We need a walking toy robot with lights and a voice, for children aged three and up. It's a cheap toy for the mass market and we plan on 100,000 a year, so cost matters more than almost anything except safety. It only has to walk forward on a hard, level indoor floor, talk and play sounds, and light up its visor and chest. No steering and no remote. I want it to really step: you should see daylight under each foot, at least 5 mm, and it should cover a metre in 40 seconds or less. Children must be able to turn the arms and head by hand, and they should stay where they're put.

Keep it under 240 mm tall, 175 mm wide with the arms down, and 450 g with cells. It runs on ordinary AA cells at 4.5 V, draws about 0.9 W walking and talking, and should give 8 hours on a set. Parents must need a tool to get at the cells, and the cover's fastener mustn't get lost.

It has to meet EN 71-1 and ASTM F963. Watch the hips above all: no gap that closes as the legs move may let in a 5 mm rod. Children will also grab the legs while it's running, and that mustn't break the drive. How it walks and balances, what it's made of and who makes it are up to you.

The designer's answer:

**What the brief asks of the legs**

I take 0.4 kg, or 3.9 N, as the load. There are three cases: standing on one leg, walking for hours, and a child holding a leg while the motor runs. The first decides the feet and leg bars, the second the gearing, and the third the clutch.

**Walking without falling over**

1. **One motor and one crankshaft.** Two motors would need sensors to keep the legs in step. One shaft with cranks half a turn apart does it by geometry. Wheels under shuffling feet would be cheaper, but they show no daylight.

2. **Step and lift.** Each leg hangs on a crank pin with 3.5 mm throw and slides on a fixed post 32 mm above the crankshaft. The opposed pins put one foot 2 × 3.5 = 7 mm above the other. The ankle, 83.5 mm below the pin, swings 3.5 × (32 + 83.5) / 32 = 12.6 mm each way, so a step is about 25 mm.

3. **Level soles.** A foot fixed to the leg would tilt atan(3.5 / 32) = 6.2°. Over an 82 mm foot that is 9 mm, more than the lift. So the foot turns on an ankle pin, and a second link holds it level. The link turns about the same hip but has its own guide 16 mm above the crankshaft. Its peg, 41.5 mm below the hip, swings 3.5 × (16 + 41.5) / 16 = 12.6 mm, the same as the ankle.

4. **Standing on one foot.** The foot's inner edge is 13 mm from the middle, so a plain foot would let the robot fall inward. Shifting the weight sideways needs another mechanism, and two soles wide enough to reach past the middle would collide. Instead, three bars reach from each sole to 9 or 10.5 mm past the middle. They are 6 mm wide and 34 mm apart. At the ends of the stroke, with both feet down, they lie side by side with 34 − 25.3 − 6 = 2.7 mm between them. In mid-step the lifted bars pass about 3 mm above the others.

5. **A stiff leg bar.** Standing on one leg bends it sideways with 3.9 N × 26 mm, about 100 N mm. A plain ABS plate 12.8 × 2.3 mm would lean 100 × 83.5 / (2,300 × 13) = 0.28 rad, or 16°. Flanges along both edges cut this to about 1°. The ankle bore is 12.7 mm long, so its play of 0.15 to 0.2 mm costs only about 0.8°.

**Driving it, and surviving a held leg**

6. **Motor and gears.** Lifting the body takes 3.9 N × 3.5 mm = 14 mN m at the crank; I allow 50 for friction and uneven steps. A size 130 motor drives 8:24, 9:33, 9:36 and 10:36 teeth, which is 158:1. At 60% efficiency, 0.53 mN m × 158 × 0.6 = 50 mN m. At 7,200 rpm the crank makes 45 turns a minute; a faster gait would rock the robot over its bars. The motor stands upright: lying across, its 25 mm can would not fit the 21 mm between the gearbox walls. A crown gear turns the corner and is also the first reduction.

7. **Clutch.** The output gear is loose on the shaft and drives through six sloping dogs, pressed shut by a spring. I estimate slip at 85 to 120 mN m, between the running load and the motor's stall at about 150. At 120 mN m a crank pin pushes with 120 / 3.5 = 34 N and the guide post takes about 25 N. That puts about 9 MPa in the post's root, against a yield of about 40 MPa for ABS. The clutch hub sits on a smooth part of the shaft by its press fit alone, 0.05 mm on 3 mm, and acetal creeps. Its grip must be worked out against 120 mN m, or hub and shaft need a flat.

**Hips that close on fingers**

8. **Filled gaps.** The waist is open only in its floor. A nose on the thigh and a guard on the leg bar run in slots of the waist. A lip, a fin and a ledge on the back are meant to fill the rest.

**Cells, voice and posing**

9. **Cells in the back.** Three AA cells lie side by side in a bay 45.6 mm wide. In the legs, they would need leads across moving hips. The door has two hooks and a captive M2.5 screw. Its nut is pressed into the back from inside, and a fork on the gearbox stops the screw pushing it out.

10. **Electrics.** A resettable fuse (0.25 A hold) sits on the plus contact, ahead of all leads, followed by a slide switch. One board carries the chest LED and is to carry the voice chip, which isn't drawn yet. A 27 mm speaker and the visor LED are in the head. Leads are 28 AWG with three plugs of different widths. Four cores pass through the neck; none enters a limb. The back's leads have spare turns, so it can be held off while its plug goes in.

11. **Arms and head.** Rubber rings of 2 mm cord, squeezed 0.45 mm, hold them. An arm of about 25 g needs at most 0.25 N × 75 mm = 19 mN m; I estimate 80. The head stops at 30° each way, so its wires can't wind up.

**How the pieces are made**

- Shells, trim, gearbox, links and leg bars: injection-moulded ABS, which suits the volume and takes thread-forming screws and solvent cement. Walls are mostly 1.6 to 1.8 mm, with draft and open seams.
- Visor and chest lens: moulded tinted polycarbonate.
- Gears, clutch, cranks and shoulder pivots: moulded acetal, for greased sliding.
- Shafts and ankle pins: headed steel wire, nickel plated.
- Contacts: stamped steel, nickel plated. Springs are coiled.
- Sole pads: die-cut rubber. Speaker pad: die-cut foam.
- Bought: motor, switch, speaker, LEDs, fuse, connectors, rings, screws and nut.

**Order of assembly**

1. Lay gears, crankshaft and motor in the right gearbox half, close it with three screws and press on the cranks.
2. Close the leg shells round bar and link, and screw each foot together.
3. Hang each leg on its crank and guides, right one first, then add the foot and press in its ankle pin.
4. Build the arms and head, and fit contacts, nut, switch and fuse to the torso back.
5. Fit trim and board to the torso front, then gearbox, head and arms.
6. Push in the plugs and close the back with five screws.
7. Fit cells and door, and test walking, voice and lamps.

Changing cells takes one screw. The pressed ankle pins and cemented trim are not meant to come apart.

**Check against the brief**

| Target | Verdict |
|---|---|
| Height under 240 mm | Met: 215 mm |
| Width under 175 mm | Met: 159 mm over the elbows |
| Under 450 g | To be weighed: budget 340 g; the pieces may come to 380 g |
| 5 mm under each foot | Missed at the toe's outer corner: 7 mm by geometry, less 69 × tan 1.8° = 2.2 mm for lean, 46 × tan 1.3° = 1.0 mm for the sole's play, 46 × tan 1.0° = 0.8 mm for the standing sole's play, which lets the body tip forward, and 2 × 0.15 = 0.3 mm for slack at the hip and ankle pins, leaves 2.7 mm |
| A metre in 40 s | To be tested: about 35 mm/s expected, or 29 s |
| 4.5 V, 0.9 W | Voltage met; 0.2 A × 4.5 V = 0.9 W to be measured |
| 8 hours | To be tested: 0.2 A × 8 h = 1.6 Ah, from cells of about 2 Ah |
| Arms and head stay put | To be tested |
| Voice, sounds, lit visor and chest | Not shown yet: speaker and both LEDs are drawn, but the voice chip must be chosen and the loudness measured against EN 71-1 and ASTM F963 |
| Cells behind a tool, fastener kept | Tool met: a screw holds the door. Its 2.5 mm thread can't drop back through the door's 2.1 mm hole, but it was screwed in that way, so its hold against turning and pulling is to be tested |
| 5 mm rod at the hips, EN 71-1, ASTM F963 | Missed as long as a pull on a foot can snap the leg bar, or the soles' bars can close on a 5 mm rod; rod to be tested at the hips through a full turn |
| Held legs | To be tested: slip torque depends on grease, and the clutch hub's grip on its shaft is still to be worked out |
| Low cost | Not costed; 36 tapping screws and many handed moulds weigh on it |

The weakest point is balance. The bars reach only about 9 mm past the middle and nothing corrects a lean, so it needs trying on the first mouldings. Soles may tilt 0.8° from geometry and 1.0 to 1.3° more from play. The leg bar is sized for standing, not for a hard sideways pull of 70 to 90 N on a foot. That is up to 90 × 83.5 = 7,500 N mm, 75 times its standing load, and could snap it into sharp edges. It needs a steel core, worked out together with crank pin, guide post and screws and then pull-tested; this adds cost and weight.

**Low toes, closing bars and legs that can snap**

The crank throw must grow to 4.2 mm, with room made at hips, crank discs and links; once the steel core holds the lean to 1°, this leaves 8.4 − 69 × tan 1° − 1.0 − 0.8 − 0.3 = 5.1 mm, a thin margin that must be measured on the first mouldings. The torso screws keep the guides where they are, so the feet part by 2 × 4.2 × 115.5 / 32 = 30.3 mm and must be 6 mm longer, with their bars 39 mm apart. The front pads must stay where they are: moved 3 mm forward with the toes, they would leave only 4.9 mm of daylight. The soles' bars can catch a finger: those of one foot stand 34 − 6 = 28 mm apart, and those of the other sweep across that gap at every step. They need a layout in which they never cross and always keep at least 13 mm between them. It changes feet and bars again, and balance must be tried with it.

Neither the larger throw, the new bars nor the steel core is in the model that follows, and all three hold up its release.

design.py (build123d, millimetres) builds the pieces and their assembly, and ends with product, the parts list, where each made piece names the folder of its shop programs. Its other words: bodies: what moves as one, the first standing still; joins: how the copies of a body hold; joints: a tree, each at 0 in the pose drawn; holds_by: the pair that keeps a setting, or hand, or load; stops: copies that meet at the end of a range; loops: pins that close a linkage; couples: gears, screws, belts and cables; cables: drawn only; order: each copy with the way it comes from, and how far; show: about six seconds of the product at work; set: formed after fitting; along: threaded on before the wire is fixed; yearly: how many are made in a year; spec: the ratings, loads, sizes and flows of such a product; drives: what moves each axis; balances: it walks, flies, swims or balances. Part 1 of 3:

FILE: design.py
"""Walking toy robot: one motor, a lifting step on level soles, a voice, and lamps in visor and chest.

x runs to the robot's left, y to its back, z up. Handed pieces are drawn for the left side and mirrored.
"""

import functools
import itertools
import math

from build123d import *


# ---------------------------------------------------------------- mouldings and screws
WALL = 1.8  # torso and helmet
THIN = 1.6  # limbs, gearbox and trim
DRAFT = 1.0
PLAY = 0.1  # on each side of a running or slip fit
CEMENT = 0.05  # bond line under cemented trim
PRESS = 0.05  # on the diameter
THRUST = 0.05  # at the faces that a load keeps together
PEG_D, PEG_LENGTH = 2.4, 2.6  # pegs that locate trim
SCREW_D, PILOT_D, CLEAR_D = 2.3, 1.8, 2.6  # thread-forming screws
BOSS_D, TUBE_D, WELL_D = 4.8, 7.8, 5.2
SPIGOT, SEAT = 1.2, 1.6  # a boss enters its tube by SPIGOT; SEAT of plastic lies under the head
CORD, SQUEEZE = 2, 0.45  # friction rings of neck and shoulders, 50 Shore A, greased

# ---------------------------------------------------------------- head, about the helmet's centre
HEAD_Z, HEAD_TURN, HEAD_SWING = 186.5, 8, 30
HELMET_R = 27
HELMET = [(0, 27), (8, 26.3), (15, 23.8), (20.5, 19), (24.6, 12), (26.8, 2), (26.2, -6), (23.4, -13.6), (17, -21.4)]
EAR = [(15.4, 20), (12.8, 23.6), (11.6, 25.6), (11, 27.6), (9.8, 28.8), (8, 29.2), (7, 31), (0, 31.7)]
VISOR = [(0, 14), (14.5, 11.2), (18.3, 1.5), (14.5, -7), (9.5, -10), (4, -11.6), (0, -13.4)]
VISOR_FLANGE, VISOR_WALL, VISOR_BACK = 1.8, 1.5, 13.2
BROW_R = 39
CROWN_PLAN = [(14.8, 0), (14.6, 10), (13.3, 17), (15.2, 21), (15.2, 30)]
CROWN_THICK, CROWN_TONGUE_X, CROWN_TONGUE = 1.5, 7, (3, 1.7)
BOOM = [(4.6, -14), (6, -12.7), (11, -12.3), (11.8, -13.1), (15.5, -12.6), (20, -9.6), (22.6, -5.5), (24.2, -6.6), (21.4, -11.2), (16.2, -14.6),
        (11.8, -15.2), (11, -16), (6, -16)]
BOOM_HIGH = 1.3
AERIAL = [(21, 18.6), (23.2, 15.4), (24.4, 12.6), (25.8, 11.7), (29, 11.1), (29, 26), (22.4, 26), (22.4, 24.6), (21, 24.6)]
AERIAL_THICK = 3.8
AERIAL_FLUTES, AERIAL_FLUTE = (24.6, 26.8), (0.7, 0.35, 15.4)  # places; width, depth and lower end
AERIAL_TONGUE = [(27.4, 8.6), (27.4, 13), (23, 18.6), (17.6, 18.6), (17.6, 17), (23, 8.6)]  # trapped in the helmet's seam
NECK_D, NECK_BORE, NECK_FLANGE_D, NECK_LUG = 16, 12.4, 21, (6, 13.5)
HELMET_SCREWS = [(-17.5, -11.5), (17.5, -11.5)]
SPEAKER_D, SPEAKER_RIM, SPEAKER_DEEP, SPEAKER_Y = 27, 2, 5, 15
SPEAKER_TAGS = [(-2.6, -10.4), (2.6, -10.4)]
GRILLE = [(-8, 11), (-4, 17), (0, 19), (4, 17), (8, 11)]  # height and length of each slot
CLAMP_SCREW_X, CLAMP_PLATE, LAMP_SOCKET = 17.5, (22, 14), 9
FOAM_SIZE, FOAM_CORNER, FOAM_THICK, FOAM_SQUEEZE = (13, 13), 4, 2, 0.65

# ---------------------------------------------------------------- torso; depths are counted from the seam at y = 0
# Rows of a loft: depth, left, right, bottom, top, corner radius, lean of the skin, narrowing at the bottom.
CHEST = [(0, -38, 38, 100, 164, 6.5, 0, 3.6), (9, -37.4, 37.4, 100, 163.1, 6.5, 8, 3.4), (17, -35.6, 35.6, 100, 160.5, 7, 22, 2.4),
         (23, -31.6, 31.6, 100, 156.8, 7, 42, 1.2), (27.5, -24, 24, 100, 152, 7, 58, 0.4), (30, -14, 14, 100, 147, 6, 72, 0)]
CHEST_X, CHEST_FRONT = CHEST[0][2], CHEST[-1][0]
ARCH_Z, ARCH_R = 78.5, 46.8
COLLAR_Z = 166
# Facets, each through three points (x, depth, z).
COLLAR = [[(0, 0, COLLAR_Z), (9, 0, COLLAR_Z), (0, 15.5, COLLAR_Z - 0.2)],
          [(0, 15.5, COLLAR_Z), (9, 15.5, COLLAR_Z), (0, 23, 156.5)],
          [(11.3, 15.5, COLLAR_Z), (11.3, 23, 156.5), (20.6, 7, COLLAR_Z)],
          [(20.6, 0, 150), (20.6, 0, COLLAR_Z), (20.2, 20, 150)],
          [(0, 0, 153), (9, 0, 153), (0, 20, 153.5)]]
WAIST_FLOOR = [(0, 0, 102.6), (9, 0, 102.6), (0, 22, 103)]
WAIST = [[(32.6, 0, 103), (32.6, 0, 135), (32.3, 16.5, 103)],
         [(32.3, 16.5, 103), (32.3, 16.5, 135), (21, 22.5, 103)],
         [(0, 22.5, 103), (9, 22.5, 103), (0, 22.5, 135)],
         WAIST_FLOOR,
         [(0, 0, 135), (9, 0, 135), (0, 22, 134.5)]]
BELLY_FRONT, BELT_FRONT, RUMP = 27, 22, 24
BELLY = [[(0, BELLY_FRONT, 104), (9, BELLY_FRONT, 104), (0, BELLY_FRONT, 126)],
         [(15.5, BELLY_FRONT, 124), (8, BELLY_FRONT, 104.5), (21, 21.5, 121)],
         [(0, BELLY_FRONT, 104.3), (9, BELLY_FRONT, 104.3), (0, 20, 102)],
         [(0, 0, 131), (9, 0, 131), (0, BELLY_FRONT, 130.5)],
         [(23, 0, 104), (23, 0, 131), (22.5, BELLY_FRONT, 104)],
         [(0, 15, 104), (9, 15, 104), (0, 15, 126)],
         WAIST_FLOOR]
PELVIS = [(7.5, 75), (15.2, 86.6), (17, 97), (17, 104), (20.5, 119), (20.5, 124)]
PELVIS_FRONT = [(5, 70), (-8, 70), (-BELT_FRONT, 86.4), (-BELT_FRONT, 96), (-25.6, 103.8), (-20, 123), (5, 123)]
PELVIS_BACK = [(-5, 70), (7, 70), (RUMP, 83), (RUMP, 112), (-5, 112)]
PELVIS_X = PELVIS[3][0]
# The waist's floor is open over each leg. No gap that the leg closes takes a 5 mm rod (EN 71-1, ASTM F963)
HIP_FRONT, HIP_BACK, HIP_SIDE, HIP_HEIGHTS, HIP_SLOT_END, HIP_SLOT_PLAY = 13.2, 12.6, 30.8, (97, 105), 18, 0.3
HIP_LIP, HIP_FIN = (1.5, 3.1, 97), (20.9, 23.3, 92)  # ends and bottom of the waist's lip; sides and bottom of the fin under the back
HIP_LEDGE = (18.1, 90.6)  # its edge and underside
PELVIS_RIBS = [(5, 79.6), (5, 83)]  # half width and height
COLLAR_BONE, COLLAR_BONE_HIGH = [(14.2, 152.8), (22, 155.6), (22, 158), (11.4, 154.6)], 0.8
SHOULDER_Z = 149
SHOULDER_SEAT, SHOULDER_SEAT_D = 34.4, 14  # inner face of the bearing
RING_RAMP = (1.5, 0.6)  # length and height of the ramps that lead the friction rings on their seats
TORSO_SCREWS = [(-19, 145.4), (19, 145.4), (-16.2, 128.6), (16.2, 128.6), (0, 81)]
# Ovals: depth, half width, height over and under LENS_Z.
LENS_Z, LAMP_Z, LENS_PEG_X, BEZEL_WALL = 147.5, 146, 8, 1.2
BEZEL = [(20, 15.2, 9, 11.8), (33.2, 14.2, 7.5, 10.8), (34, 13.4, 6.7, 10)]
LENS = [(34, 11.2, 4.9, 8), (35.1, 8.6, 3.4, 6.2), (35.7, 3.4, 1.2, 2.6)]
APRON = [(8.4, 139), (9.6, 126.4)]
CHEST_PANEL = [(22.4, 148.4), (21.8, 133.3), (34.4, 121.8), (40, 122.6), (40, 153.6)]
PANEL_BACK, PANEL_THICK, PANEL_PEGS = 18, 1.4, [(26, 145), (26, 135)]
BELLY_PLATE, BELLY_PEGS = [(7, 105.2), (6, 112.4)], [(-3, 108.8), (3, 108.8)]
BELT_PLATE, BELT_RIVETS, BELT_PEGS = [(14.6, 86.8), (16, 95.7)], [(-7.5, 91), (7.5, 91)], [(-11.5, 91), (11.5, 91)]
STRAP_X = 26.2  # the straps over the shoulders are relief
STRAP = [(0, -5.3, 5.3, 151, 167, 5, 0, 0), (9, -5.2, 5.1, 152, 166.6, 4.9, 6, 0), (16.6, -5.1, 4.7, 153, 164.4, 4.6, 26, 0),
         (21.6, -4.8, 3.8, 153.8, 161, 3.4, 46, 0), (24.6, -3.4, 1.6, 154.4, 157.4, 1.3, 66, 0)]

# ---------------------------------------------------------------- battery bay, switch and board
VOLTS = 4.5
CELL_D, CELL_LENGTH, CELL_PITCH, CELL_Y = 14.3, 50.3, 14.9, 21.5  # IEC R6 (AA), 14.5 x 50.5 at most
BAY_X, BAY_Z, BAY_FLOOR = 22.8, (101, 156.5), 14.2
PACK = [(6.5, 90.4), (9, 97.6), (26.2, 97.6), (26.2, 161.7)]
PACK_BACK = 30.8
DOOR_LAP, DOOR_SCREW_Z, DOOR_TAB, DOOR_HOOK_X, DOOR_HOOK, DOOR_CORNER, DOOR_PLAY = 1.4, 95.8, 8, 11, 6, 1, 0.15
# A captive M2.5 screw: its thread can't pass the door's hole, and runs in a nut (ISO 4032) that is pressed into the back.
DOOR_SCREW_D, DOOR_SCREW_LENGTH, DOOR_WAIST, DOOR_HOLE_D = 2.5, 8, (1.8, 5), 2.1
NUT_FLATS, NUT_HIGH, NUT_SEAT = 5, 2, 3.6
NUT_POCKET = (4.8, 2.4)  # across the flats, under the least nut of ISO 4032 (4.82), and depth
NUT_FORK, NUT_FORK_NOTCH, NUT_FORK_GAP = 5.6, (3, 1.2), 0.3  # its width, the notch for the screw's tip, and its gap to the pocket
DOOR_HOOK_SIDE = [(0.5, 0.2), (-1.4, 0.2), (-1.4, 2.8), (-0.7, 2.8), (-0.3, 2.3), (-0.3, THIN), (0.5, THIN)]
CONTACT_THICK, CONTACT_WIDE, CONTACT_HIGH, CONTACT_TAB_X, CONTACT_TAB = 0.4, 12.6, 12.4, 13.7, (2.2, 2.6)  # the tab's width, and its folded end
DIMPLE_D, DIMPLE_HIGH = 2.8, 0.6  # it meets the least pip of IEC R6, 1.0, with the cell's shoulder 0.4 off the lips
CELL_SPRING_D, CELL_SPRING_WIRE, CELL_SPRING_FREE = 5.2, 0.5, 7
CELL_SPRING = BAY_Z[1] - BAY_Z[0] - 2 * CONTACT_THICK - DIMPLE_HIGH - CELL_LENGTH
FUSE_D, FUSE_THICK, FUSE_LEGS, FUSE_LEG, FUSE_AT = 6, 3, 5.1, 0.5, (17.4, 95.8)  # radial PTC, and its y and z
SWITCH_Z, SWITCH_Y, SWITCH_PITCH, SWITCH_TRAVEL, SWITCH_PILOT_D = 88, 18.5, 15, 3, 1.5  # SS12F15 slide switch
BOARD_SIZE, BOARD_Z, BOARD_Y, BOARD_SCREWS, BOARD_WINDOW_D = (52, 22.4, 1.2), 143, -20, [(-12.6, -5.5), (12.6, -5.5)], 6
# JST ZH sockets on the board's back, beside the gearbox: place and ways. No two take the same plug.
SOCKETS, SOCKET_ROW, SOCKET_PITCH, SOCKET_HOLE_D = {"Supply": (22.2, 3), "Motor": (15.6, 2), "Head": (-19, 4)}, 8.4, 1.5, 0.73
SOCKET_SIDES, SOCKET_HIGH, SOCKET_WALL, PLUG_TOP = (-2.2, 1.3), 4.5, 0.5, 5.6
LAMP_D, LAMP_LEGS, BOARD_HOLE_D, LEAD_HOLE_D = 5, 2.54, 2.7, 0.9

# ---------------------------------------------------------------- arms, about the shoulder's axis
ARM_SWING = (11, 5)
COVER = [(-16, 38.2, 67.2, -15.1, 15.1, 12, 0, 0), (-12, 38.35, 67, -14.9, 14.9, 12, 1, 0), (-7, 38.6, 66.7, -14.6, 14.6, 11.8, 3, 0),
         (-2, 38.9, 66.2, -14.2, 14.2, 11.6, 7, 0), (4, 39.3, 64.6, -13, 13, 10.8, 24, 0), (9.5, 40.2, 60.4, -10.3, 10.3, 8.8, 42, 0),
         (13, 42.5, 55.3, -6.5, 6.5, 5.8, 62, 0), (14.5, 46, 51, -2.5, 2.5, 2.2, 85, 0)]
COVER_BAND = (3, 0.6)
TOP_STUD, SIDE_STUD = (48.5, 14.5, 90), (64.3, 4.6, 28)  # x, z and slope of the axis
STUD_D, STUD_HIGH = 9.4, 3.1
STUD_PIP = (5, 1.1)
UPPER_ARM = [(-35, 59.2, 11), (-16, 52.8, 12.3), (0, 52, 9.6), (6, 51.4, 7.4), (8.2, 51.2, 2.6)]  # z, x and radius
ARM_SEAM, ELBOW_Z, FOREARM_SLOPE, WRIST = UPPER_ARM[0][1], -40.5, 29, 19.2
ELBOW_OUTER = [(10.4, 0), (10.1, 12.6), (9.2, 14), (7.8, 14.4), (7.6, 17.6), (6.4, 18), (6.1, 19.6), (0, 20.1)]  # radius, and distance from the seam
ELBOW_INNER = [(10.4, 0), (10.1, 10), (9.2, 11.4), (7.8, 11.8), (7.6, 14.2), (6.4, 14.6), (6.1, 15.9), (0, 16.3)]
FOREARM, FOREARM_HALF = [(-WRIST, -9.2), (-1, -10), (-1, 9.8), (-WRIST, 8.4)], 11
ARM_SCREWS = [(ARM_SEAM, ELBOW_Z), (52.6, -11)]  # x and z of each joint
PIVOT_D, PIVOT_FLANGE_D, PIVOT_SQUARE, PIVOT_SEAT = 8, 13, 5.4, 41.2
CLAW = [(9.5, -WRIST - PLAY), (17, -36), (17, -39), (7.3, -61)]
CLAW_HALF, CLAW_SLOT, CLAW_TONGUE, CLAW_CHANNEL = 7, 3, -57.6, 2.4
CLAW_BOSS_Y = -28.3
CLAW_BOSS = [(8.6, 6), (8.5, 10.4), (7.9, 10.7), (7.7, 12.6), (6.4, 14), (5.3, 14), (5.1, 13.3)]
CLAW_RIVETS = [(12.6, -37.5), (6.4, -54.5)]
CLAW_TAB, CLAW_SCREW_Y = (5.5, 7.4, 11.4), -42  # half widths of neck and head, and height

# ---------------------------------------------------------------- gearbox, in (y, z)
MODULE, PRESSURE, BACKLASH, SHIFT = 0.5, math.radians(20), 0.05, 0.2
MOTOR_TEETH, CROWN_TEETH, SECOND_TEETH, THIRD_TEETH, OUTPUT_TEETH = 8, 24, 33, 36, 36
CROWN_PINION_TEETH, SECOND_PINION_TEETH, THIRD_PINION_TEETH = 9, 9, 10
# Each wheel, the pinion that drives it, and the bearing of that pinion's shaft.
TRAIN = [(OUTPUT_TEETH, THIRD_PINION_TEETH, 221), (THIRD_TEETH, SECOND_PINION_TEETH, 100), (SECOND_TEETH, CROWN_PINION_TEETH, 55)]
RATIO = CROWN_TEETH / MOTOR_TEETH * math.prod(wheel / pinion for wheel, pinion, _ in TRAIN)
MOTOR_RPM = 7200  # walking, on the 3.8 V that fuse and diode leave of 4.5
CRANK_Z, THROW = 105, 3.5
AXES = [(0, CRANK_Z)]
for wheel_teeth, pinion_teeth, bearing in TRAIN:
    centres = MODULE * ((wheel_teeth + pinion_teeth) / 2 + SHIFT)
    AXES.append((AXES[-1][0] + centres * math.cos(math.radians(bearing)), AXES[-1][1] + centres * math.sin(math.radians(bearing))))
MOTOR_Y, MOTOR_Z = AXES[3][0], AXES[3][1] + 11.4
MOTOR_D, MOTOR_FLATS, MOTOR_LENGTH = 20, 15, 25  # size 130
SHAFT_D, SHAFT_LENGTH, COLLAR_D, SHAFT_COLLAR = 2, 26, 3.4, (-10.45, -9.85)
CRANKSHAFT_D, CRANKSHAFT_LENGTH, CRANKSHAFT_MIDDLE_D, CRANKSHAFT_FLAT = 3, 36, 3.8, 1.1  # the flats lie so far from the axis
CASE_X = 12.1
MOTOR_BAY = (MOTOR_Y - 11.8, MOTOR_Y + 11.8, 122, MOTOR_Z + 26.8)  # front, back, bottom and top
CASE = [(-14.2, 85.8), (-4.6, 85.8), (11.8, 98.4), (11.8, 111.5), *((MOTOR_BAY[y], MOTOR_BAY[z]) for y, z in ((1, 2), (1, 3), (0, 3), (0, 2))),
        (-21.8, 113.6), (-21.8, 104), (-20.1, 99.5), (-20.1, 92.6)]
CASE_SCREWS = [(MOTOR_Y + 13.9, 146), (MOTOR_Y - 14.3, 124.5), (5.2, 90.3)]
CASE_EAR_D = 6.6
# Faces of each wheel and pinion along x.
CROWN_RING, CROWN_DISC, CROWN_TIP, CROWN_PINION = (5.8, 6.9), (-4.2, -2.8), -1.6, (SHAFT_COLLAR[1], -4.2)
SECOND_WHEEL, SECOND_PINION = (SHAFT_COLLAR[1], -7.6), (-7.6, -4.5)
THIRD_WHEEL, THIRD_PINION = (-7.2, -4.8), (-4.8, 3.1)
OUTPUT_WHEEL, CLUTCH_DISC, SEAT_DISC, SEAT_HUB = (0, 2.6), (-4.3, -1), (8.7, 10.1), 6.1
CLUTCH_TEETH, CLUTCH_RING, CLUTCH_FLANK = 6, (2.8, 4.8), 50  # the flanks' angle to the face sets the slip torque
CLUTCH_SPRING_D, CLUTCH_SPRING_WIRE, CLUTCH_SPRING_FREE = 7.4, 0.7, 9
JOURNAL_D, JOURNAL_START, BEARING_D = 6.4, 11.8, 9.6
CRANK_DISC, CRANK_DISC_D, CRANK_PIN_D = (17.6, 19.2), 17, 6
GUIDE_RISE, GUIDE_D, POST_D = 32, 5, 7.4
LINK_RISE, LINK_GUIDE_D, LINK_POST_D = 16, 4, 5.8

# ---------------------------------------------------------------- left leg, with its sole on the floor
HIP_Z = CRANK_Z - THROW
ANKLE_Y, ANKLE_Z = 8, 18
ANKLE_PIN_D, ANKLE_TIP_D, ANKLE_STEP, ANKLE_HUB_D, ANKLE_HUB_END = 3.2, 3, 35.4, 6.6, 38  # the pin steps down to follow its drafted bore
LEVER_Y, LEVER_Z, LEVER_PEG_D, FORK_PRONG = -2, 60, 4, 3.4  # the sole's fork and the link's peg
LINK_PLAY = 0.15  # on the diameter, at every pin and slot that keeps the sole level
LINK_X, LUG_X, BAR_X, OUTER_LUG_X, LUG_THICK = (20.4, 22.4), 23.7, (25.3, 27.6), 39.6, 3.3
LEG_BAR_WIDE, FLANGE_WIDE, FLANGE_HIGH, FLANGE_DEEP, HIP_HUB_D = 12.8, 1.9, 2.5, 5.9, 9.2
OUTER_FLANGES, INNER_FLANGES = (31, 78, 88, 137), (76, 134)  # along z; the outer are deep up to the second height
HIP_GUARD = [(0, 84), (13.4, 84), (13.4, 89), (12.6, 92), (12.6, 102), (0, 108)]
LINK_WEB = [(LEVER_Y + 3.5, LEVER_Z), (1.8, 74), (5.2, HIP_Z), (4.2, 114), (-4.2, 114), (-5.2, HIP_Z), (LEVER_Y - 3.5, LEVER_Z)]
LEG_SEAM, LEG_OUTER, LEG_INNER, LEG_END = 26, 37.6, 13.8, 14
KNEE_LINE, SHIN_Y, THIGH_FRONT, THIGH_TOP = [(-16, 80), (-18.5, 45.5)], -14, -9, 105
LEG = [(SHIN_Y, 6), (17, 6), (18, 20), (18, 24), (11.5, 46), (16.5, 70), (14, 86), (6.5, THIGH_TOP), (THIGH_FRONT, THIGH_TOP),
       (THIGH_FRONT, 93.5), (-14.8, 87), *KNEE_LINE, (SHIN_Y, 38.5)]
# In (x, z): the inner face, and the notch between the thigh's front and its cheek, which passes outside the waist.
LEG_INSIDE = [(15.9, 0), (45, 0), (45, 110), (19.6, 110), (19.6, 96), (18.6, 94), (18.6, 83), (12, 63), (12, 31), (15.9, 24.5)]
WAIST_NOTCH = [(30.1, 108), (30.1, 95), (33.2, 95), (33.2, 101), (35.6, 102), (35.6, 108)]
THIGH_OPEN, THIGH_INNER_WALL = 83.6, (20.5, 89.5)  # the thigh is open behind from this height, but for its inner wall
THIGH_NOSE_X, THIGH_NOSE_Z, THIGH_NOSE_D = 21.9, 99.5, 9.6
LEG_SCREWS = [(9.6, 71), (10.6, 31)]
CALF_RIBS = [((-2, 47), (3.5, 30.5)), ((-8.5, 40), (-5.5, 30.5))]
KNEE_PAD, KNEE_WEDGE = (5.8, 14.4, 33.6, 4.2), (5, 2.2, 1, 2.2)  # along KNEE_LINE from its top
SHIN_HALF, SHIN_FACE, SHIN_GROOVES = 6.6, [(37.6, 4.4), (25.6, 9.2), (15.6, 8.4)], (34.4, 30.2, 25.6, 21)  # z and height
KNEE_AT, KNEE_D, KNEE_NECK, HOSE_D, HOSE_PITCH, HOSE_LEAN = (-4, 46.5), 14, 12, 6.4, 2.4, 10
THIGH_HOSE, CALF_HOSE = 24, 9.6
HIP_CAP = [(0, -3.8), (7, -6), (19, 0), (7, 6), (0, 3.8)]  # its point leaves the crank pin's screw free
SEAM_LINE = (0.6, 0.2)  # width and depth
FOOT_X, FOOT_Y, FOOT_DECK = (13, 50.5), 41, 10
INSTEP_X, INSTEP_Y = 44.8, 38
INSTEP = [(-40, 13.4), (-24, 19.4), (-8, 22), (10, 22.6), (26, 20.4), (40, 14)]
FENDER = [(-19, 9), (-3, 15.5), (26, 15.5), (39, 9)]
ANKLE_BOSS_R = 6.2
LEG_OPENING = [(15.3, -15.6), (18.8, -15.6), (18.8, -24.4), (33.2, -24.4), (33.2, -15.6), (38.2, -15.6), (38.2, 19.6), (15.3, 19.6)]
FOOT_SCREWS = [(39, -24), (29, 27)]
SOLE = (0.3, 2.3)  # underside and top
BAR_WIDE, BARS = 6, [(-34, -9), (0, -10.5), (34, -9)]  # y and tip
BAR_RIB, BAR_NUB_D = (5, 1.8, 20), 4.4  # width, rise and flank angle of the rib on each bar, and the nub under its tip
SOLE_RIBS = [(-13.2, 11), (ANKLE_Y, 9), (16.6, 12.4)]  # y and top
PAD_SIZE, PAD_CORNER, PAD_THICK, PADS = (24, 10), 2, 1, [(31, -33), (33, 17)]

FRONT = Plane.XZ
LEFT = Plane.YZ


# ================================================================ shapes that many pieces use
def slope(depth, angle=DRAFT):
    return abs(depth) * math.tan(math.radians(angle))


def both_sides(points):
    """A closed outline from its right half."""
    return [*points, *((-x, y) for x, y in reversed(points) if x)]


def rectangle(u0, u1, v0, v1):
    return [(u0, v0), (u1, v0), (u1, v1), (u0, v1)]


def moved_in(points, by):
    """The outline, anticlockwise, with every side moved inward."""
    corners = [Vector(*p) for p in points]
    if sum(a.cross(b).Z for a, b in zip(corners, corners[1:] + corners[:1])) < 0:
        corners.reverse()
    moved = []
    for before, here, after in zip(corners[-1:] + corners[:-1], corners, corners[1:] + corners[:1]):
        a, b = (Vector(0, 0, 1).cross(way).normalized() for way in (here - before, after - here))
        point = here + (a + b) * (by / (1 + a.dot(b)))
        moved.append((point.X, point.Y))
    return moved


def block(x0, x1, y0, y1, z0, z1):
    return Solid.make_box(x1 - x0, y1 - y0, z1 - z0, Plane((x0, y0, z0)))


def pad(plane, points, start, end, inset=0.0, corner=0.0, edge=0.0, taper=DRAFT):
    """An outline drawn out from start to end, narrowing by taper, with round corners and a round far edge. With inset: the room inside it."""
    with BuildPart() as part:
        with BuildSketch(plane.offset(start)) as sketch:
            Polygon(*moved_in(points, inset), align=None)
            if corner:
                fillet(sketch.vertices(), max(corner - inset, 0.8))
        way = plane.z_dir * math.copysign(1, end - start)
        extrude(amount=abs(end - start) - inset, dir=way)
        along = Axis(plane.origin, way)
        if taper:
            draft(part.faces().sort_by(along)[1:-1], Plane(plane.offset(start).origin, z_dir=way), taper)
        if edge - inset > 0.2:
            fillet(part.faces().sort_by(along)[-1].edges(), edge - inset)
    return part.part


def turned(plane, profile):
    """A profile of (radius, height), closed on the axis and revolved about the plane's normal."""
    points = [(0, profile[0][1])] * bool(profile[0][0]) + list(profile) + [(0, profile[-1][1])] * bool(profile[-1][0])
    section = Face(Wire.make_polygon([plane.from_local_coords((r, 0, h)) for r, h in points]))
    return Solid.revolve(section, 360, Axis(plane.origin, plane.z_dir))


def rod(plane, diameter, start, end, taper=0.0):
    """A round of that diameter at start, narrowing toward end by taper."""
    return turned(plane, [(diameter / 2, start), (diameter / 2 - math.copysign(slope(end - start, taper), taper), end)])


def bore(diameter, start, end):
    """A hole about z with a lead-in at each end."""
    radius = diameter / 2
    return turned(Plane.XY, [(radius + 0.2, start), (radius, start + 0.3), (radius, end - 0.3), (radius + 0.2, end)])


def dome(plane, diameter, start, high):
    """A spherical cap."""
    radius = (diameter**2 / 4 + high**2) / (2 * high)
    return Solid.make_sphere(radius, plane.offset(start + high - radius), math.degrees(math.asin(1 - high / radius)), 90)


def at(plane, u, v, height=0.0):
    return Plane(plane.from_local_coords((u, v, height)), plane.x_dir, plane.z_dir)


def facing_back(plane):
    return Plane(plane.origin, plane.x_dir, -plane.z_dir)


def skin(plane, rows, inset=0.0):
    """A smooth body through rows of rounded outlines; with inset, the room inside it."""
    sections = []
    for height, u0, u1, v0, v1, corner, lean, narrow in rows:
        side, down = inset * math.cos(math.radians(lean)), inset * math.sin(math.radians(lean))
        outline = Wire.make_polygon([(*p, height - down) for p in moved_in([(u0 + narrow, v0), (u1 - narrow, v0), (u1, v1), (u0, v1)], side)])
        sections.append(plane * outline.fillet_2d(corner - side, outline.vertices()))
    return Solid.make_loft(sections)


def faceted(facets, inset=0.0, edge=0.0):
    """A convex body in front of the seam, symmetric about x = 0, with round edges."""
    corners = [[Vector(x, -depth, z) for x, depth, z in facet] for facet in facets]
    points = [p for facet in corners for p in facet]
    middle = sum((Vector(0, p.Y, p.Z) for p in points), Vector()) / len(points)
    body = block(0, 60, -60, 0, 50, 200)
    for a, b, c in corners:
        out = (b - a).cross(c - a).normalized()
        out *= math.copysign(1, out.dot(a - middle))
        body = body.split(Plane(a - out * inset, z_dir=out), Keep.BOTTOM)
    body = body.fuse(body.mirror(LEFT)).solid()
    if edge and inset <= 0:
        body = body.fillet(edge - inset, [e for e in body.edges() if e.center().Y < -0.01])
    return body


def oval(depth, half, over, under, inset=0.0):
    """The outline of the chest lamp: flatter above than below."""
    plane = at(FRONT, 0, LENS_Z, depth)
    return Wire([Edge.make_ellipse(half - inset, over - inset, plane, 0, 180), Edge.make_ellipse(half - inset, under - inset, plane, 180, 360)])


def peg(plane, start=0.5, length=PEG_LENGTH, diameter=PEG_D):
    """A peg behind the plane, with a lead-in."""
    return turned(plane, [(diameter / 2, start), (diameter / 2, 0.3 - length), (diameter / 2 - 0.3, -length)])


def peg_hole(plane, reach=4.0):
    return rod(plane, PEG_D + 2 * CEMENT, reach, -reach)


def boss(joint, length):
    """A screw boss with its tip on the joint, reaching back from it."""
    return turned(joint, [(BOSS_D / 2 - 0.3, 0), (BOSS_D / 2, -0.3), (BOSS_D / 2 + slope(length, 0.5), -length)])


def pilot(joint, depth, diameter=PILOT_D):
    mouth = diameter / 2 + 0.03
    return turned(joint, [(mouth + 0.3, 0), (mouth, -0.4), (mouth - slope(depth, 0.55), -depth)])


def tube(joint, length):
    """What meets a boss from the screw head's side."""
    return rod(joint, TUBE_D, -SPIGOT, length, -0.6)


def well(joint, length):
    """The bores of a tube: socket for the boss, clearance hole, and well for head and driver."""
    socket = BOSS_D / 2 + PLAY
    return turned(joint, [(socket + 0.3, -SPIGOT), (socket, 0.3 - SPIGOT), (socket, 0), (CLEAR_D / 2, 0), (CLEAR_D / 2, SEAT), (WELL_D / 2, SEAT),
                          (WELL_D / 2 + slope(length, 0.6), length)])


def mirrored(piece):
    with BuildPart() as part:
        add(piece.mirror(LEFT))
    return part.part


# ================================================================ head
NECK_TOP = COLLAR_Z + CEMENT - HEAD_Z
NECK_FLANGE = COLLAR_Z - WALL - CORD + SQUEEZE - HEAD_Z
HELMET_JOINTS = [facing_back(at(FRONT, x, z, -SPIGOT)) for x, z in HELMET_SCREWS]
CLAMP_Y = SPEAKER_Y - SPEAKER_DEEP - FOAM_THICK + FOAM_SQUEEZE
CLAMP_JOINTS = [at(FRONT, x, 0, -CLAMP_Y) for x in (-CLAMP_SCREW_X, CLAMP_SCREW_X)]
NECK_BORE_CUT = rod(Plane.XY, NECK_BORE, NECK_FLANGE - 3, NECK_TOP + 4)
AERIAL_NOTCH = pad(FRONT, moved_in(AERIAL_TONGUE, -CEMENT), -PEG_D / 2 - CEMENT, PEG_D / 2 + CEMENT, taper=0)
CROWN_NOTCHES = [Pos(x, 0, HELMET_R - 1.5) * Box(CROWN_TONGUE[0] + 2 * CEMENT, 2 * (CROWN_TONGUE[1] + CEMENT), 5)
                 for x in (-CROWN_TONGUE_X, CROWN_TONGUE_X)]


def helmet_section(inset):
    """Half a section of the helmet's round body."""
    size = 1 - inset / HELMET_R
    with BuildSketch(FRONT) as sketch:
        with BuildLine():
            side = Spline(*((r * size, z * size) for r, z in HELMET), tangents=[(1, 0), (-0.72, -0.69)])
            Polyline(side @ 1, (0, (side @ 1).Y), side @ 0)
        make_face()
    return sketch.sketch


@functools.cache
def skull(inset=0.0):
    with BuildPart() as part:
        revolve(helmet_section(inset), Axis.Z)
    return part.part


@functools.cache
def helmet(inset=0.0):
    """The front half of the helmet with its ear pods."""
    with BuildPart() as part:
        revolve(helmet_section(inset), -Axis.Z, 180)
        add(pad(FRONT, rectangle(-30, 30, -30, NECK_TOP + inset), 0, 30, taper=-DRAFT), mode=Mode.SUBTRACT)
        ear = turned(LEFT, [(max(r - inset, 0), x - inset) for r, x in EAR]) & block(0, 40, -20, 0, -20, 20)
        add([ear, ear.mirror(LEFT)])
    return part.part


def visor_prism(grow=0.0):
    """The visor's outline, drawn forward from its back."""
    wide, high = VISOR[2][0], VISOR[0][1]
    top, temple, side, cheek, jaw, chin, tip = ((x * (1 + grow / wide), z * (1 + grow / high)) for x, z in VISOR)
    with BuildPart() as part:
        with BuildSketch(FRONT.offset(VISOR_BACK)):
            with BuildLine() as line:
                ThreePointArc(temple, side, cheek)
                ThreePointArc(cheek, jaw, chin)
                mirror(line.edges(), about=Plane.YZ)
                ThreePointArc(temple, top, (-temple[0], temple[1]))
                ThreePointArc(chin, tip, (-chin[0], chin[1]))
            make_face()
        extrude(amount=HELMET_R)
    return part.part


def brow(grow=0.0):
    """The crown panel ends on the visor's upper edge, and at the same height behind."""
    return rod(at(FRONT, 0, VISOR[0][1] - BROW_R), 2 * (BROW_R + grow), -40, 40)


@functools.cache
def helmet_shell():
    """What both halves of the helmet share: the wall, the neck, and the seats of crown panel and aerial."""
    with BuildPart() as part:
        add(helmet())
        add(helmet(WALL), mode=Mode.SUBTRACT)
        add(rod(Plane.XY, NECK_D, NECK_FLANGE - 1, NECK_TOP + 1) & block(-20, 20, -20, 0, -40, 0))
        add(rod(Plane.XY, NECK_FLANGE_D, -30, 0) & pad(FRONT, rectangle(-15, 15, NECK_FLANGE - THIN, NECK_FLANGE), 0, 15, taper=0.6))
        add([NECK_BORE_CUT, AERIAL_NOTCH, *CROWN_NOTCHES], mode=Mode.SUBTRACT)
    return part.part


def make_helmet_front():
    with BuildPart() as part:
        add([boss(joint, 20) for joint in HELMET_JOINTS])
        add([helmet(WALL / 2).fuse(block(-22, 22, 0, 3, -16, 0))], mode=Mode.INTERSECT)
        add(helmet_shell())
        # The microphone and its boom, from the left ear to the chin
        add((pad(FRONT, BOOM, 7, 30) & helmet(-BOOM_HIGH)) - helmet(WALL / 2))
        # A lug on the neck's flange limits the head's turn
        add(pad(FRONT, rectangle(-NECK_LUG[0] / 2, NECK_LUG[0] / 2, NECK_FLANGE - THIN + 0.15, NECK_FLANGE - 0.15), NECK_D / 2 + 1, NECK_LUG[1],
                taper=0.6))
        add([visor_prism(), *(pilot(joint, 11) for joint in HELMET_JOINTS)], mode=Mode.SUBTRACT)
    return part.part


def make_helmet_back():
    back = facing_back(FRONT)
    with BuildPart() as part:
        # Ring seat of the speaker, bosses of its clamp, and screw tubes
        add(rod(back, SPEAKER_D + 3.2, SPEAKER_Y - SPEAKER_RIM, HELMET_R, -DRAFT))
        add(turned(back, [(SPEAKER_D / 2 + 0.15, 0), (SPEAKER_D / 2 + 0.15, SPEAKER_Y), (SPEAKER_D / 2 - 0.9, SPEAKER_Y),
                          (SPEAKER_D / 2 - 1.2, HELMET_R)]), mode=Mode.SUBTRACT)
        add([*(boss(joint, 14) for joint in CLAMP_JOINTS), *(tube(joint, 22) for joint in HELMET_JOINTS)])
        add(helmet(WALL / 2).mirror(FRONT), mode=Mode.INTERSECT)
        add(helmet_shell().mirror(FRONT))
        add([*(pilot(joint, 7) for joint in CLAMP_JOINTS), *(well(joint, 24) for joint in HELMET_JOINTS)], mode=Mode.SUBTRACT)
        # Sound slots
        with BuildSketch(FRONT.offset(-SPEAKER_Y - 3)):
            for z, length in GRILLE:
                with Locations((0, z)):
                    SlotOverall(length, 1.6)
        extrude(amount=-12, mode=Mode.SUBTRACT)
    return part.part


def make_visor():
    with BuildPart() as part:
        add(helmet() & visor_prism(-PLAY))
        add(helmet(WALL + CEMENT) & visor_prism(VISOR_FLANGE))
        add(helmet(VISOR_WALL) & visor_prism(-VISOR_WALL - 0.3), mode=Mode.SUBTRACT)
        add(helmet(WALL + VISOR_WALL), mode=Mode.SUBTRACT)
    return part.part


def make_crown_panel():
    """One lies on each half of the helmet, so that the helmet still opens."""
    wide, deep = CROWN_TONGUE
    with BuildPart() as part:
        add(skull(-CROWN_THICK))
        add(pad(Plane.XY, both_sides([(x, 0.2 - y) for x, y in CROWN_PLAN]), 8, 32), mode=Mode.INTERSECT)
        add([skull(-CEMENT), brow(PLAY)], mode=Mode.SUBTRACT)
        add([block(x - wide / 2, x + wide / 2, -deep, -0.4, HELMET_R - 2.4, HELMET_R + 0.2) for x in (-CROWN_TONGUE_X, CROWN_TONGUE_X)])
    return part.part


def make_aerial():
    with BuildPart() as part:
        add(pad(FRONT, AERIAL, 0, AERIAL_THICK / 2, edge=0.5, taper=0))
        wide, deep, bottom = AERIAL_FLUTE
        add([pad(FRONT, rectangle(x - wide / 2, x + wide / 2, bottom, HELMET_R), AERIAL_THICK / 2 - deep, AERIAL_THICK, taper=-10)
             for x in AERIAL_FLUTES], mode=Mode.SUBTRACT)
        mirror(about=FRONT)
        add(pad(FRONT, AERIAL_TONGUE, -PEG_D / 2, PEG_D / 2, taper=0))
    return part.part


CLAMP_NOTCH = pad(Plane.XY, rectangle(-1.9, 1.9, -5.6, 5.6), 0, 5)


def make_speaker_clamp():
    """A strap over the speaker's magnet, with a socket for the visor's lamp."""
    with BuildPart() as part:
        with BuildSketch():
            SlotCenterToCenter(2 * CLAMP_SCREW_X, 6)
            RectangleRounded(*CLAMP_PLATE, 4)
            # The speaker's leads are threaded through a tongue, which takes their pull
            with Locations((0, SPEAKER_TAGS[0][1] + 1)):
                RectangleRounded(9.4, 7, 1.5)
            with Locations(*SPEAKER_TAGS):
                Circle(0.6, mode=Mode.SUBTRACT)
            with Locations((-CLAMP_SCREW_X, 0), (CLAMP_SCREW_X, 0)):
                Circle(CLEAR_D / 2, mode=Mode.SUBTRACT)
        extrude(amount=THIN)
        add(rod(Plane.XY, 10, 0.5, LAMP_SOCKET + 2.4, DRAFT))
        add(turned(Plane.XY, [(3.4, 0), (3.2, LAMP_SOCKET), (LAMP_D / 2 + CEMENT, LAMP_SOCKET), (LAMP_D / 2 + CEMENT, LAMP_SOCKET + 3)]),
            mode=Mode.SUBTRACT)
        add(CLAMP_NOTCH, mode=Mode.SUBTRACT)
    return part.part


def make_speaker_pad():
    """Foam between clamp and magnet presses the speaker on its seat."""
    with BuildPart() as part:
        with BuildSketch():
            RectangleRounded(*FOAM_SIZE, FOAM_CORNER)
        extrude(amount=FOAM_THICK)
    return part.part


# ================================================================ torso
TORSO_JOINTS = [facing_back(at(FRONT, x, z, -SPIGOT)) for x, z in TORSO_SCREWS]
BOARD_PLANE = at(FRONT, 0, BOARD_Z, -BOARD_Y)
BOARD_JOINTS = [facing_back(at(BOARD_PLANE, u, v, BOARD_SIZE[2])) for u, v in BOARD_SCREWS]
SWITCH_JOINTS = [at(FRONT, x, SWITCH_Z, -SWITCH_Y) for x in (-SWITCH_PITCH / 2, SWITCH_PITCH / 2)]
DOOR_Y = PACK_BACK - THIN
DOOR_JOINT = facing_back(at(FRONT, 0, DOOR_SCREW_Z, -DOOR_Y))
DOOR = both_sides([(DOOR_TAB / 2 - 0.2, DOOR_SCREW_Z - 3.7), (DOOR_TAB / 2, BAY_Z[0] - DOOR_LAP), (BAY_X + DOOR_LAP, BAY_Z[0] - DOOR_LAP),
                   (BAY_X + DOOR_LAP, BAY_Z[1] + THIN)])
APRON_PEGS = [(-5, 131), (5, 131)]
GUIDE_Z = CRANK_Z + GUIDE_RISE


@functools.cache
def chest(inset=0.0):
    with BuildPart() as part:
        add(skin(FRONT, CHEST, inset))
        add(rod(at(FRONT, 0, ARCH_Z), 2 * (ARCH_R + inset), -1, CHEST_FRONT + 4, -1.5), mode=Mode.SUBTRACT)
    return part.part


@functools.cache
def torso(side, inset=0.0):
    """The front (-1) or back (1) of the torso; with inset, the room inside it."""
    with BuildPart() as part:
        add([chest(inset), faceted(COLLAR, inset, 0.8), faceted(WAIST, inset, 0.8)])
        strap = skin(at(FRONT, STRAP_X, 0), STRAP[:-1] if inset > WALL / 2 else STRAP, inset)
        add([strap, strap.mirror(LEFT)])
        profile = PELVIS_FRONT if side < 0 else [(-y, z) for y, z in PELVIS_BACK]
        add(pad(FRONT, both_sides(PELVIS), 0, 40, inset) & pad(LEFT, moved_in(profile, inset), -30, 30, taper=0))
        if side < 0:
            add(faceted(BELLY, inset))
        else:
            add(pad(FRONT, both_sides(PACK), BAY_FLOOR - THIN + inset / 2, PACK_BACK, inset, corner=2.4, edge=1.2))
    return part.part if side < 0 else part.part.mirror(FRONT)


def hip_opening(side, x0=PELVIS_X, x1=HIP_SIDE):
    return pad(FRONT, rectangle(x0, x1, *HIP_HEIGHTS), 0, HIP_FRONT if side < 0 else -HIP_BACK, taper=0.6)


def hip_slot(side):
    """For the thigh's nose in front, and for the leg bar's guard behind."""
    x0, x1 = (THIGH_NOSE_X, LEG_SEAM) if side < 0 else BAR_X
    top = HIP_HEIGHTS[1] if side < 0 else HIP_GUARD[-1][1] + 2 * THROW - 2
    slot = rectangle(x0 - HIP_SLOT_PLAY, x1 + HIP_SLOT_PLAY, HIP_HEIGHTS[0], top)
    return pad(FRONT, slot, -side * HIP_SLOT_END, 0, taper=-0.6)


def ring_way(plane, diameter):
    """A bearing's bore through a wall that stands on the plane, with a cone for the friction ring."""
    radius, lead = diameter / 2 + PLAY, RING_RAMP[1]
    return turned(plane, [(radius + lead, -1), (radius + lead, 0), (radius, lead), (radius, 5)])


def torso_notches(side):
    """Openings along the seam: neck, shoulders, hips and the gearbox's bearings. Ramps lead the friction rings over the seam's edge."""
    long, high = RING_RAMP
    neck_seat, reach = COLLAR_Z - WALL, NECK_D / 2 + CORD + 1
    neck_ramp = [(0, neck_seat + high), (side * long, neck_seat - PLAY), (0, neck_seat - PLAY)]
    shoulder_ramp = [(SHOULDER_SEAT + high, 0), (SHOULDER_SEAT - PLAY, side * long), (SHOULDER_SEAT - PLAY, 0)]
    left = [hip_opening(side), hip_slot(side), ring_way(at(LEFT, 0, SHOULDER_Z, SHOULDER_SEAT), PIVOT_D),
            pad(Plane.XY, shoulder_ramp, SHOULDER_Z - SHOULDER_SEAT_D / 2 - 1, SHOULDER_Z + SHOULDER_SEAT_D / 2 + 1, taper=0),
            rod(at(LEFT, 0, CRANK_Z), BEARING_D + 2 * PLAY, CASE_X, PELVIS_X + 1)]
    return [ring_way(Plane.XY.offset(neck_seat), NECK_D), pad(LEFT, neck_ramp, -reach, reach, taper=0), *left, *(cut.mirror(LEFT) for cut in left)]


def hip_lips():
    """The side of the back's waist reaches down over the hole for the crank pin's screw, and a little past the seam."""
    front, back, bottom = HIP_LIP
    x0, x1 = HIP_SIDE - 0.2, WAIST[0][0][0] - PLAY
    left = [pad(FRONT, rectangle(x0, x1, bottom, HIP_HEIGHTS[1] - 1), 0, -back),
            pad(FRONT, rectangle(x0, x1, bottom, WAIST_FLOOR[0][2] - PLAY), 0, front)]
    return [*left, *(lip.mirror(LEFT) for lip in left)]


def hip_walls(depth):
    """The sides of the pelvis run on upward, round the gearbox's bearings."""
    wall = pad(FRONT, rectangle(PELVIS_X - 1.5, PELVIS_X, 100, CRANK_Z + 7.5), 0, depth, taper=-0.6)
    return [wall, wall.mirror(LEFT)]


def hip_facings(side):
    """Inside the hip openings the pelvis is drafted from the core's side."""
    facing = hip_opening(side, PELVIS_X - 1.2, PELVIS_X + 1)
    return [facing, facing.mirror(LEFT)]


def shoulder_bearings():
    """A round pad outside each shoulder, and a flat seat for the friction ring inside."""
    radius = SHOULDER_SEAT_D / 2
    outside = rod(at(LEFT, 0, SHOULDER_Z), SHOULDER_SEAT_D, 30, 40) & pad(FRONT, rectangle(CHEST_X - 2, CHEST_X, 130, 170), 0, 12, taper=0.6)
    inside = pad(FRONT, rectangle(SHOULDER_SEAT, CHEST_X, SHOULDER_Z - radius, SHOULDER_Z + radius), 0, 20, taper=-0.6) & chest(WALL / 2)
    return [outside, inside, outside.mirror(LEFT), inside.mirror(LEFT)]


def make_torso_front():
    stop = NECK_LUG[1] * math.sin(math.radians(HEAD_SWING)) + NECK_LUG[0] / 2 * math.cos(math.radians(HEAD_SWING)) + 0.05
    with BuildPart() as part:
        add([*(boss(joint, 32) for joint in TORSO_JOINTS + BOARD_JOINTS), *hip_walls(28)])
        for side in (-1, 1):
            # Stops for the neck's lug, and ribs that hold the gearbox upright
            add(pad(FRONT, rectangle(side * stop, side * (stop + 2.2), HEAD_Z + NECK_FLANGE - THIN, COLLAR_Z), 8.2, 24, taper=-0.5))
            add(pad(FRONT, rectangle(side * 9.4, side * 10.6, 122.4, 127.4), PLAY - CASE[7][0], 30, taper=-0.5))
        add(torso(-1, WALL / 2).fuse(*(rod(joint, BOSS_D + 1, 1, -2) for joint in TORSO_JOINTS)), mode=Mode.INTERSECT)
        add([torso(-1) - torso(-1, WALL), *shoulder_bearings(), *hip_facings(-1)])
        # A ridge runs from the bezel to each strap
        ridge = (pad(FRONT, COLLAR_BONE, 18, CHEST_FRONT) & chest(-COLLAR_BONE_HIGH)) - chest(WALL / 2)
        add([ridge, ridge.mirror(LEFT)])
        # Two low ribs across the underside of the pelvis
        (y0, z0), (y1, z1) = PELVIS_FRONT[1:3]
        for half, z in PELVIS_RIBS:
            depth = -y0 + (y0 - y1) * (z - z0) / (z1 - z0)
            add(pad(FRONT, rectangle(-half, half, z - 0.6, z + 0.6), depth - 0.8, depth + 0.7, taper=3))
        add(torso_notches(-1), mode=Mode.SUBTRACT)
        add([pilot(joint, depth) for joint, depth in zip(TORSO_JOINTS + BOARD_JOINTS, (21, 21, 19, 19, 15, 7.4, 7.4))], mode=Mode.SUBTRACT)
        # Holes for the lamp and for the pegs of the trim
        add(rod(at(FRONT, 0, LAMP_Z), LAMP_D + 0.3, 24, 34), mode=Mode.SUBTRACT)
        pegs = [*APRON_PEGS, *BELLY_PEGS, *BELT_PEGS, *PANEL_PEGS, *((-x, z) for x, z in PANEL_PEGS), (-LENS_PEG_X, LENS_Z), (LENS_PEG_X, LENS_Z)]
        add([peg_hole(at(FRONT, x, z, 25), 7) for x, z in pegs], mode=Mode.SUBTRACT)
    return part.part


def bay(inset=0.0):
    """The pocket for three cells; with a negative inset, its walls."""
    return pad(FRONT, moved_in(rectangle(-BAY_X, BAY_X, *BAY_Z), inset), -BAY_FLOOR - inset, -DOOR_Y, taper=-0.5)


def door_seat():
    """The rebate for the door, with the gaps that its hooks pass."""
    hooks = [block(x - DOOR_HOOK / 2 - 0.3, x + DOOR_HOOK / 2 + 0.3, DOOR_Y - 1.8, DOOR_Y + 0.5, BAY_Z[1] - 1, BAY_Z[1] + THIN + 0.15)
             for x in (-DOOR_HOOK_X, DOOR_HOOK_X)]
    return [pad(FRONT, moved_in(DOOR, -DOOR_PLAY), -DOOR_Y, -PACK_BACK - 1, corner=DOOR_CORNER, taper=0), *hooks]


def hook_rooms():
    """Behind the rebate's upper edge, where the door's hooks catch."""
    return [block(x - DOOR_HOOK / 2 - 0.3, x + DOOR_HOOK / 2 + 0.3, DOOR_Y - 1.8, PACK_BACK - WALL, BAY_Z[1] + THIN, BAY_Z[1] + 3)
            for x in (-DOOR_HOOK_X, DOOR_HOOK_X)]


def nut_pocket():
    """Open toward the inside, so that the screw draws the nut on its seat."""
    with BuildPart() as part:
        with BuildSketch(DOOR_JOINT.offset(-NUT_SEAT)):
            RegularPolygon(NUT_POCKET[0] / 2, 6, major_radius=False)
        extrude(amount=-NUT_HIGH - 1)
    return part.part

def make_torso_back():
    # The whole back, with bay, switch seat and screw wells
    with BuildPart() as part:
        add([*(tube(joint, length) for joint, length in zip(TORSO_JOINTS, (12, 12, 12, 12, 30))), *(boss(joint, 8) for joint in SWITCH_JOINTS)])
        add([wall.mirror(FRONT) for wall in hip_walls(BAY_FLOOR - 1)])
        add(rod(DOOR_JOINT, NUT_FLATS + 3.4, 1, -NUT_SEAT - NUT_POCKET[1], 0.6))
        add(pad(FRONT, rectangle(-2.4, 2.4, PELVIS[0][1], TORSO_SCREWS[-1][1] - 2.8), 0, -RUMP, taper=-0.6))
        add(pad(FRONT, moved_in(DOOR, -1), -DOOR_Y + 1.4, -PACK_BACK, taper=0))
        for side in (-1, 1):
            # Saddles for the gearbox's guide posts
            add(pad(FRONT, rectangle(side * (CASE_X + 3.4), side * (CASE_X + 4.8), GUIDE_Z - 5.6, GUIDE_Z + 5.6), 0, 1 - BAY_FLOOR, taper=-0.5))
        add(rod(at(LEFT, 0, GUIDE_Z), POST_D + 0.5, -20, 20), mode=Mode.SUBTRACT)
        add(bay(-THIN))
        add(torso(1, WALL / 2), mode=Mode.INTERSECT)
        add([torso(1) - torso(1, WALL), *(solid.mirror(FRONT) for solid in shoulder_bearings()), *hip_facings(1), *hip_lips()])
        for side in (-1, 1):
            # A fin beside each leg bar's guard, and a ledge on the pelvis, part the gap under the bay
            add(pad(FRONT, rectangle(side * (PELVIS_X - 1.8), side * HIP_LEDGE[0], HIP_LEDGE[1], HIP_LEDGE[1] + THIN), 0, 2 - RUMP))
            add(pad(FRONT, rectangle(side * HIP_FIN[0], side * HIP_FIN[1], HIP_FIN[2], PACK[2][1] + 1), -HIP_BACK, -RUMP))
        add([*torso_notches(1), bay(), *door_seat(), *hook_rooms(), nut_pocket(), DOOR_JOINT * bore(DOOR_SCREW_D + 0.3, -NUT_SEAT, 0),
             *(pilot(joint, 4.6, SWITCH_PILOT_D) for joint in SWITCH_JOINTS)], mode=Mode.SUBTRACT)
        # Ribs part the cells
        for x in (-CELL_PITCH / 2, CELL_PITCH / 2):
            add(pad(FRONT, rectangle(x - 0.6, x + 0.6, BAY_Z[0] + 6, BAY_Z[1] - 6), 0.5 - BAY_FLOOR, -BAY_FLOOR - 3.5))
        for end, way in zip(BAY_Z, (1, -1)):
            # Lips hold the contacts against the bay's ends; webs as high as the plates part them and give each a pocket of its own
            for x in (-1.5, -0.5, 0.5, 1.5):
                add(pad(FRONT, rectangle(x * CELL_PITCH - 1.9, x * CELL_PITCH + 1.9, end + way * (CONTACT_THICK + PLAY), end + way * THIN),
                        0.5 - BAY_FLOOR, -BAY_FLOOR - 4, taper=0) & bay(-1))
            half = (CELL_PITCH - CONTACT_WIDE) / 2 - PLAY
            for x in (-1.5, -0.5, 1.5):
                add(pad(FRONT, rectangle(way * x * CELL_PITCH - half, way * x * CELL_PITCH + half, end - way * 0.8, end + way * (THIN - 0.3)),
                        0.5 - BAY_FLOOR, -BAY_FLOOR - CONTACT_HIGH, taper=0.55))
        add([well(joint, length) for joint, length in zip(TORSO_JOINTS, (13.4, 13.4, 13.4, 13.4, 32))], mode=Mode.SUBTRACT)
        # Slots for the contacts' tabs and the switch's knob
        for x, (end, way) in itertools.product((-CONTACT_TAB_X, CONTACT_TAB_X), zip(BAY_Z, (1, -1))):
            add(pad(FRONT, rectangle(x - 1.3, x + 1.3, end - way * 0.02, end + way), -BAY_FLOOR, THIN + 0.5 - BAY_FLOOR, taper=0), mode=Mode.SUBTRACT)
        add(pad(FRONT, rectangle(-2 - SWITCH_TRAVEL / 2, 2 + SWITCH_TRAVEL / 2, SWITCH_Z - 1.9, SWITCH_Z + 1.9), -SWITCH_Y, -RUMP - 1, taper=0),
            mode=Mode.SUBTRACT)
    return part.part


def make_battery_door():
    # Two hooks above and a captive screw below hold it
    with BuildPart() as part:
        add(pad(FRONT, DOOR, -DOOR_Y, -PACK_BACK, corner=DOOR_CORNER, taper=0))
        for x in (-DOOR_HOOK_X, DOOR_HOOK_X):
            add(pad(LEFT, [(DOOR_Y + y, BAY_Z[1] + z) for y, z in DOOR_HOOK_SIDE], x - DOOR_HOOK / 2, x + DOOR_HOOK / 2, taper=0))
        # Two ribs between the cells stiffen it, and a collar shields the screw's head
        for x in (-CELL_PITCH / 2, CELL_PITCH / 2):
            add(pad(FRONT, rectangle(x - 0.6, x + 0.6, BAY_Z[0] + 6, BAY_Z[1] - 6), -DOOR_Y, 2.6 - DOOR_Y))
        add(rod(DOOR_JOINT, 7.3, THIN, THIN + 2.1, DRAFT))
        add(turned(DOOR_JOINT, [(DOOR_HOLE_D / 2, 0), (DOOR_HOLE_D / 2, THIN - 0.3), (DOOR_HOLE_D / 2 + 0.3, THIN), (2.6, THIN), (2.65, THIN + 3)]),
            mode=Mode.SUBTRACT)
        # Grip ribs
        with BuildSketch(FRONT.offset(-PACK_BACK)):
            with Locations((0, BAY_Z[0] + 9)), GridLocations(0, 3, 1, 4):
                SlotOverall(16, 1.2)
        extrude(amount=-0.5)
    return part.part


def bezel_body(inset=0.0):
    return Solid.make_loft([oval(depth - inset, *size, inset) for depth, *size in BEZEL], ruled=True)


def make_bezel():
    with BuildPart() as part:
        add(bezel_body())
        add(pad(FRONT, both_sides(APRON), CHEST_FRONT - 1, CHEST_FRONT + 2, edge=0.6))
        add([bezel_body(BEZEL_WALL), chest(-CEMENT), faceted(COLLAR, -CEMENT, 0.8)], mode=Mode.SUBTRACT)
        add(Solid.extrude(Face(oval(*LENS[0], -PLAY)), (0, 2, 0)), mode=Mode.SUBTRACT)
        add([peg(at(FRONT, x, z, CHEST_FRONT)) for x, z in APRON_PEGS])
    return part.part


def make_chest_lens():
    face, *outline = LENS[0]
    flange = face - BEZEL_WALL - CEMENT
    with BuildPart() as part:
        add(Solid.make_loft([oval(*row) for row in LENS]))
        add(Solid.extrude(Face(oval(*LENS[0])), (0, 2, 0)))
        add(Solid.extrude(Face(oval(flange, *outline, -0.45)), (0, 1.2, 0)))
        add(Solid.make_loft([oval(flange - 1.3, *outline, 1.2), oval(face - 0.4, *outline, 1.6), oval(face + 0.3, *LENS[1][1:], 1.2)], ruled=True),
            mode=Mode.SUBTRACT)
        add([peg(at(FRONT, x, LENS_Z, CHEST_FRONT), face + 0.4 - CHEST_FRONT, 2) for x in (-LENS_PEG_X, LENS_PEG_X)])
    return part.part


@functools.cache
def make_left_chest_panel():
    with BuildPart() as part:
        add(pad(FRONT, CHEST_PANEL, PANEL_BACK, CHEST_FRONT + 4, corner=0.8))
        add(chest(-PANEL_THICK), mode=Mode.INTERSECT)
        add(chest(-CEMENT), mode=Mode.SUBTRACT)
        add([peg(at(FRONT, x, z, 26.6), 0.9, 3) for x, z in PANEL_PEGS])
    return part.part


def make_right_chest_panel():
    return mirrored(make_left_chest_panel())


def make_belly_plate():
    with BuildPart() as part:
        add(pad(FRONT, both_sides(BELLY_PLATE), BELLY_FRONT, BELLY_FRONT + 1.3, corner=0.8, edge=0.4))
        add([peg(at(FRONT, x, z, BELLY_FRONT)) for x, z in BELLY_PEGS])
    return part.part


def make_belt_plate():
    with BuildPart() as part:
        add(pad(FRONT, both_sides(BELT_PLATE), BELT_FRONT, BELT_FRONT + 1.5, corner=0.8, edge=0.4))
        add([dome(at(FRONT, x, z), 3.6, BELT_FRONT + 1.5, 0.7) for x, z in BELT_RIVETS])
        add([peg(at(FRONT, x, z, BELT_FRONT), length=WALL - PLAY) for x, z in BELT_PEGS])
    return part.part


# ================================================================ arms
FOREARM_PLANE = Plane((ARM_SEAM, 0, ELBOW_Z)).rotated((FOREARM_SLOPE, 0, 0))
FOREARM_SIDE = Plane(FOREARM_PLANE.origin, FOREARM_PLANE.y_dir, (1, 0, 0))
ARM_JOINTS = [facing_back(at(LEFT, 0, z, x - SPIGOT)) for x, z in ARM_SCREWS]
PIVOT_JOINT = facing_back(at(LEFT, 0, 0, PIVOT_SEAT + SPIGOT))
PIVOT_FLANGE = SHOULDER_SEAT - CORD + SQUEEZE
STUD_PLANES = [Plane((x, 0, z), (0, 1, 0), (math.cos(math.radians(a)), 0, math.sin(math.radians(a)))) for x, z, a in (TOP_STUD, SIDE_STUD)]
CLAW_JOINT = facing_back(at(Plane.XY, 0, CLAW_SCREW_Y, 2.2 + SEAT - CLAW_HALF))
WRIST_NOTCH = FOREARM_PLANE * block(-CLAW_TAB[0] - PLAY, CLAW_TAB[0] + PLAY, -WRIST - 1, 3 - WRIST, -CLAW_HALF - PLAY, CLAW_TAB[2] + PLAY - CLAW_HALF)
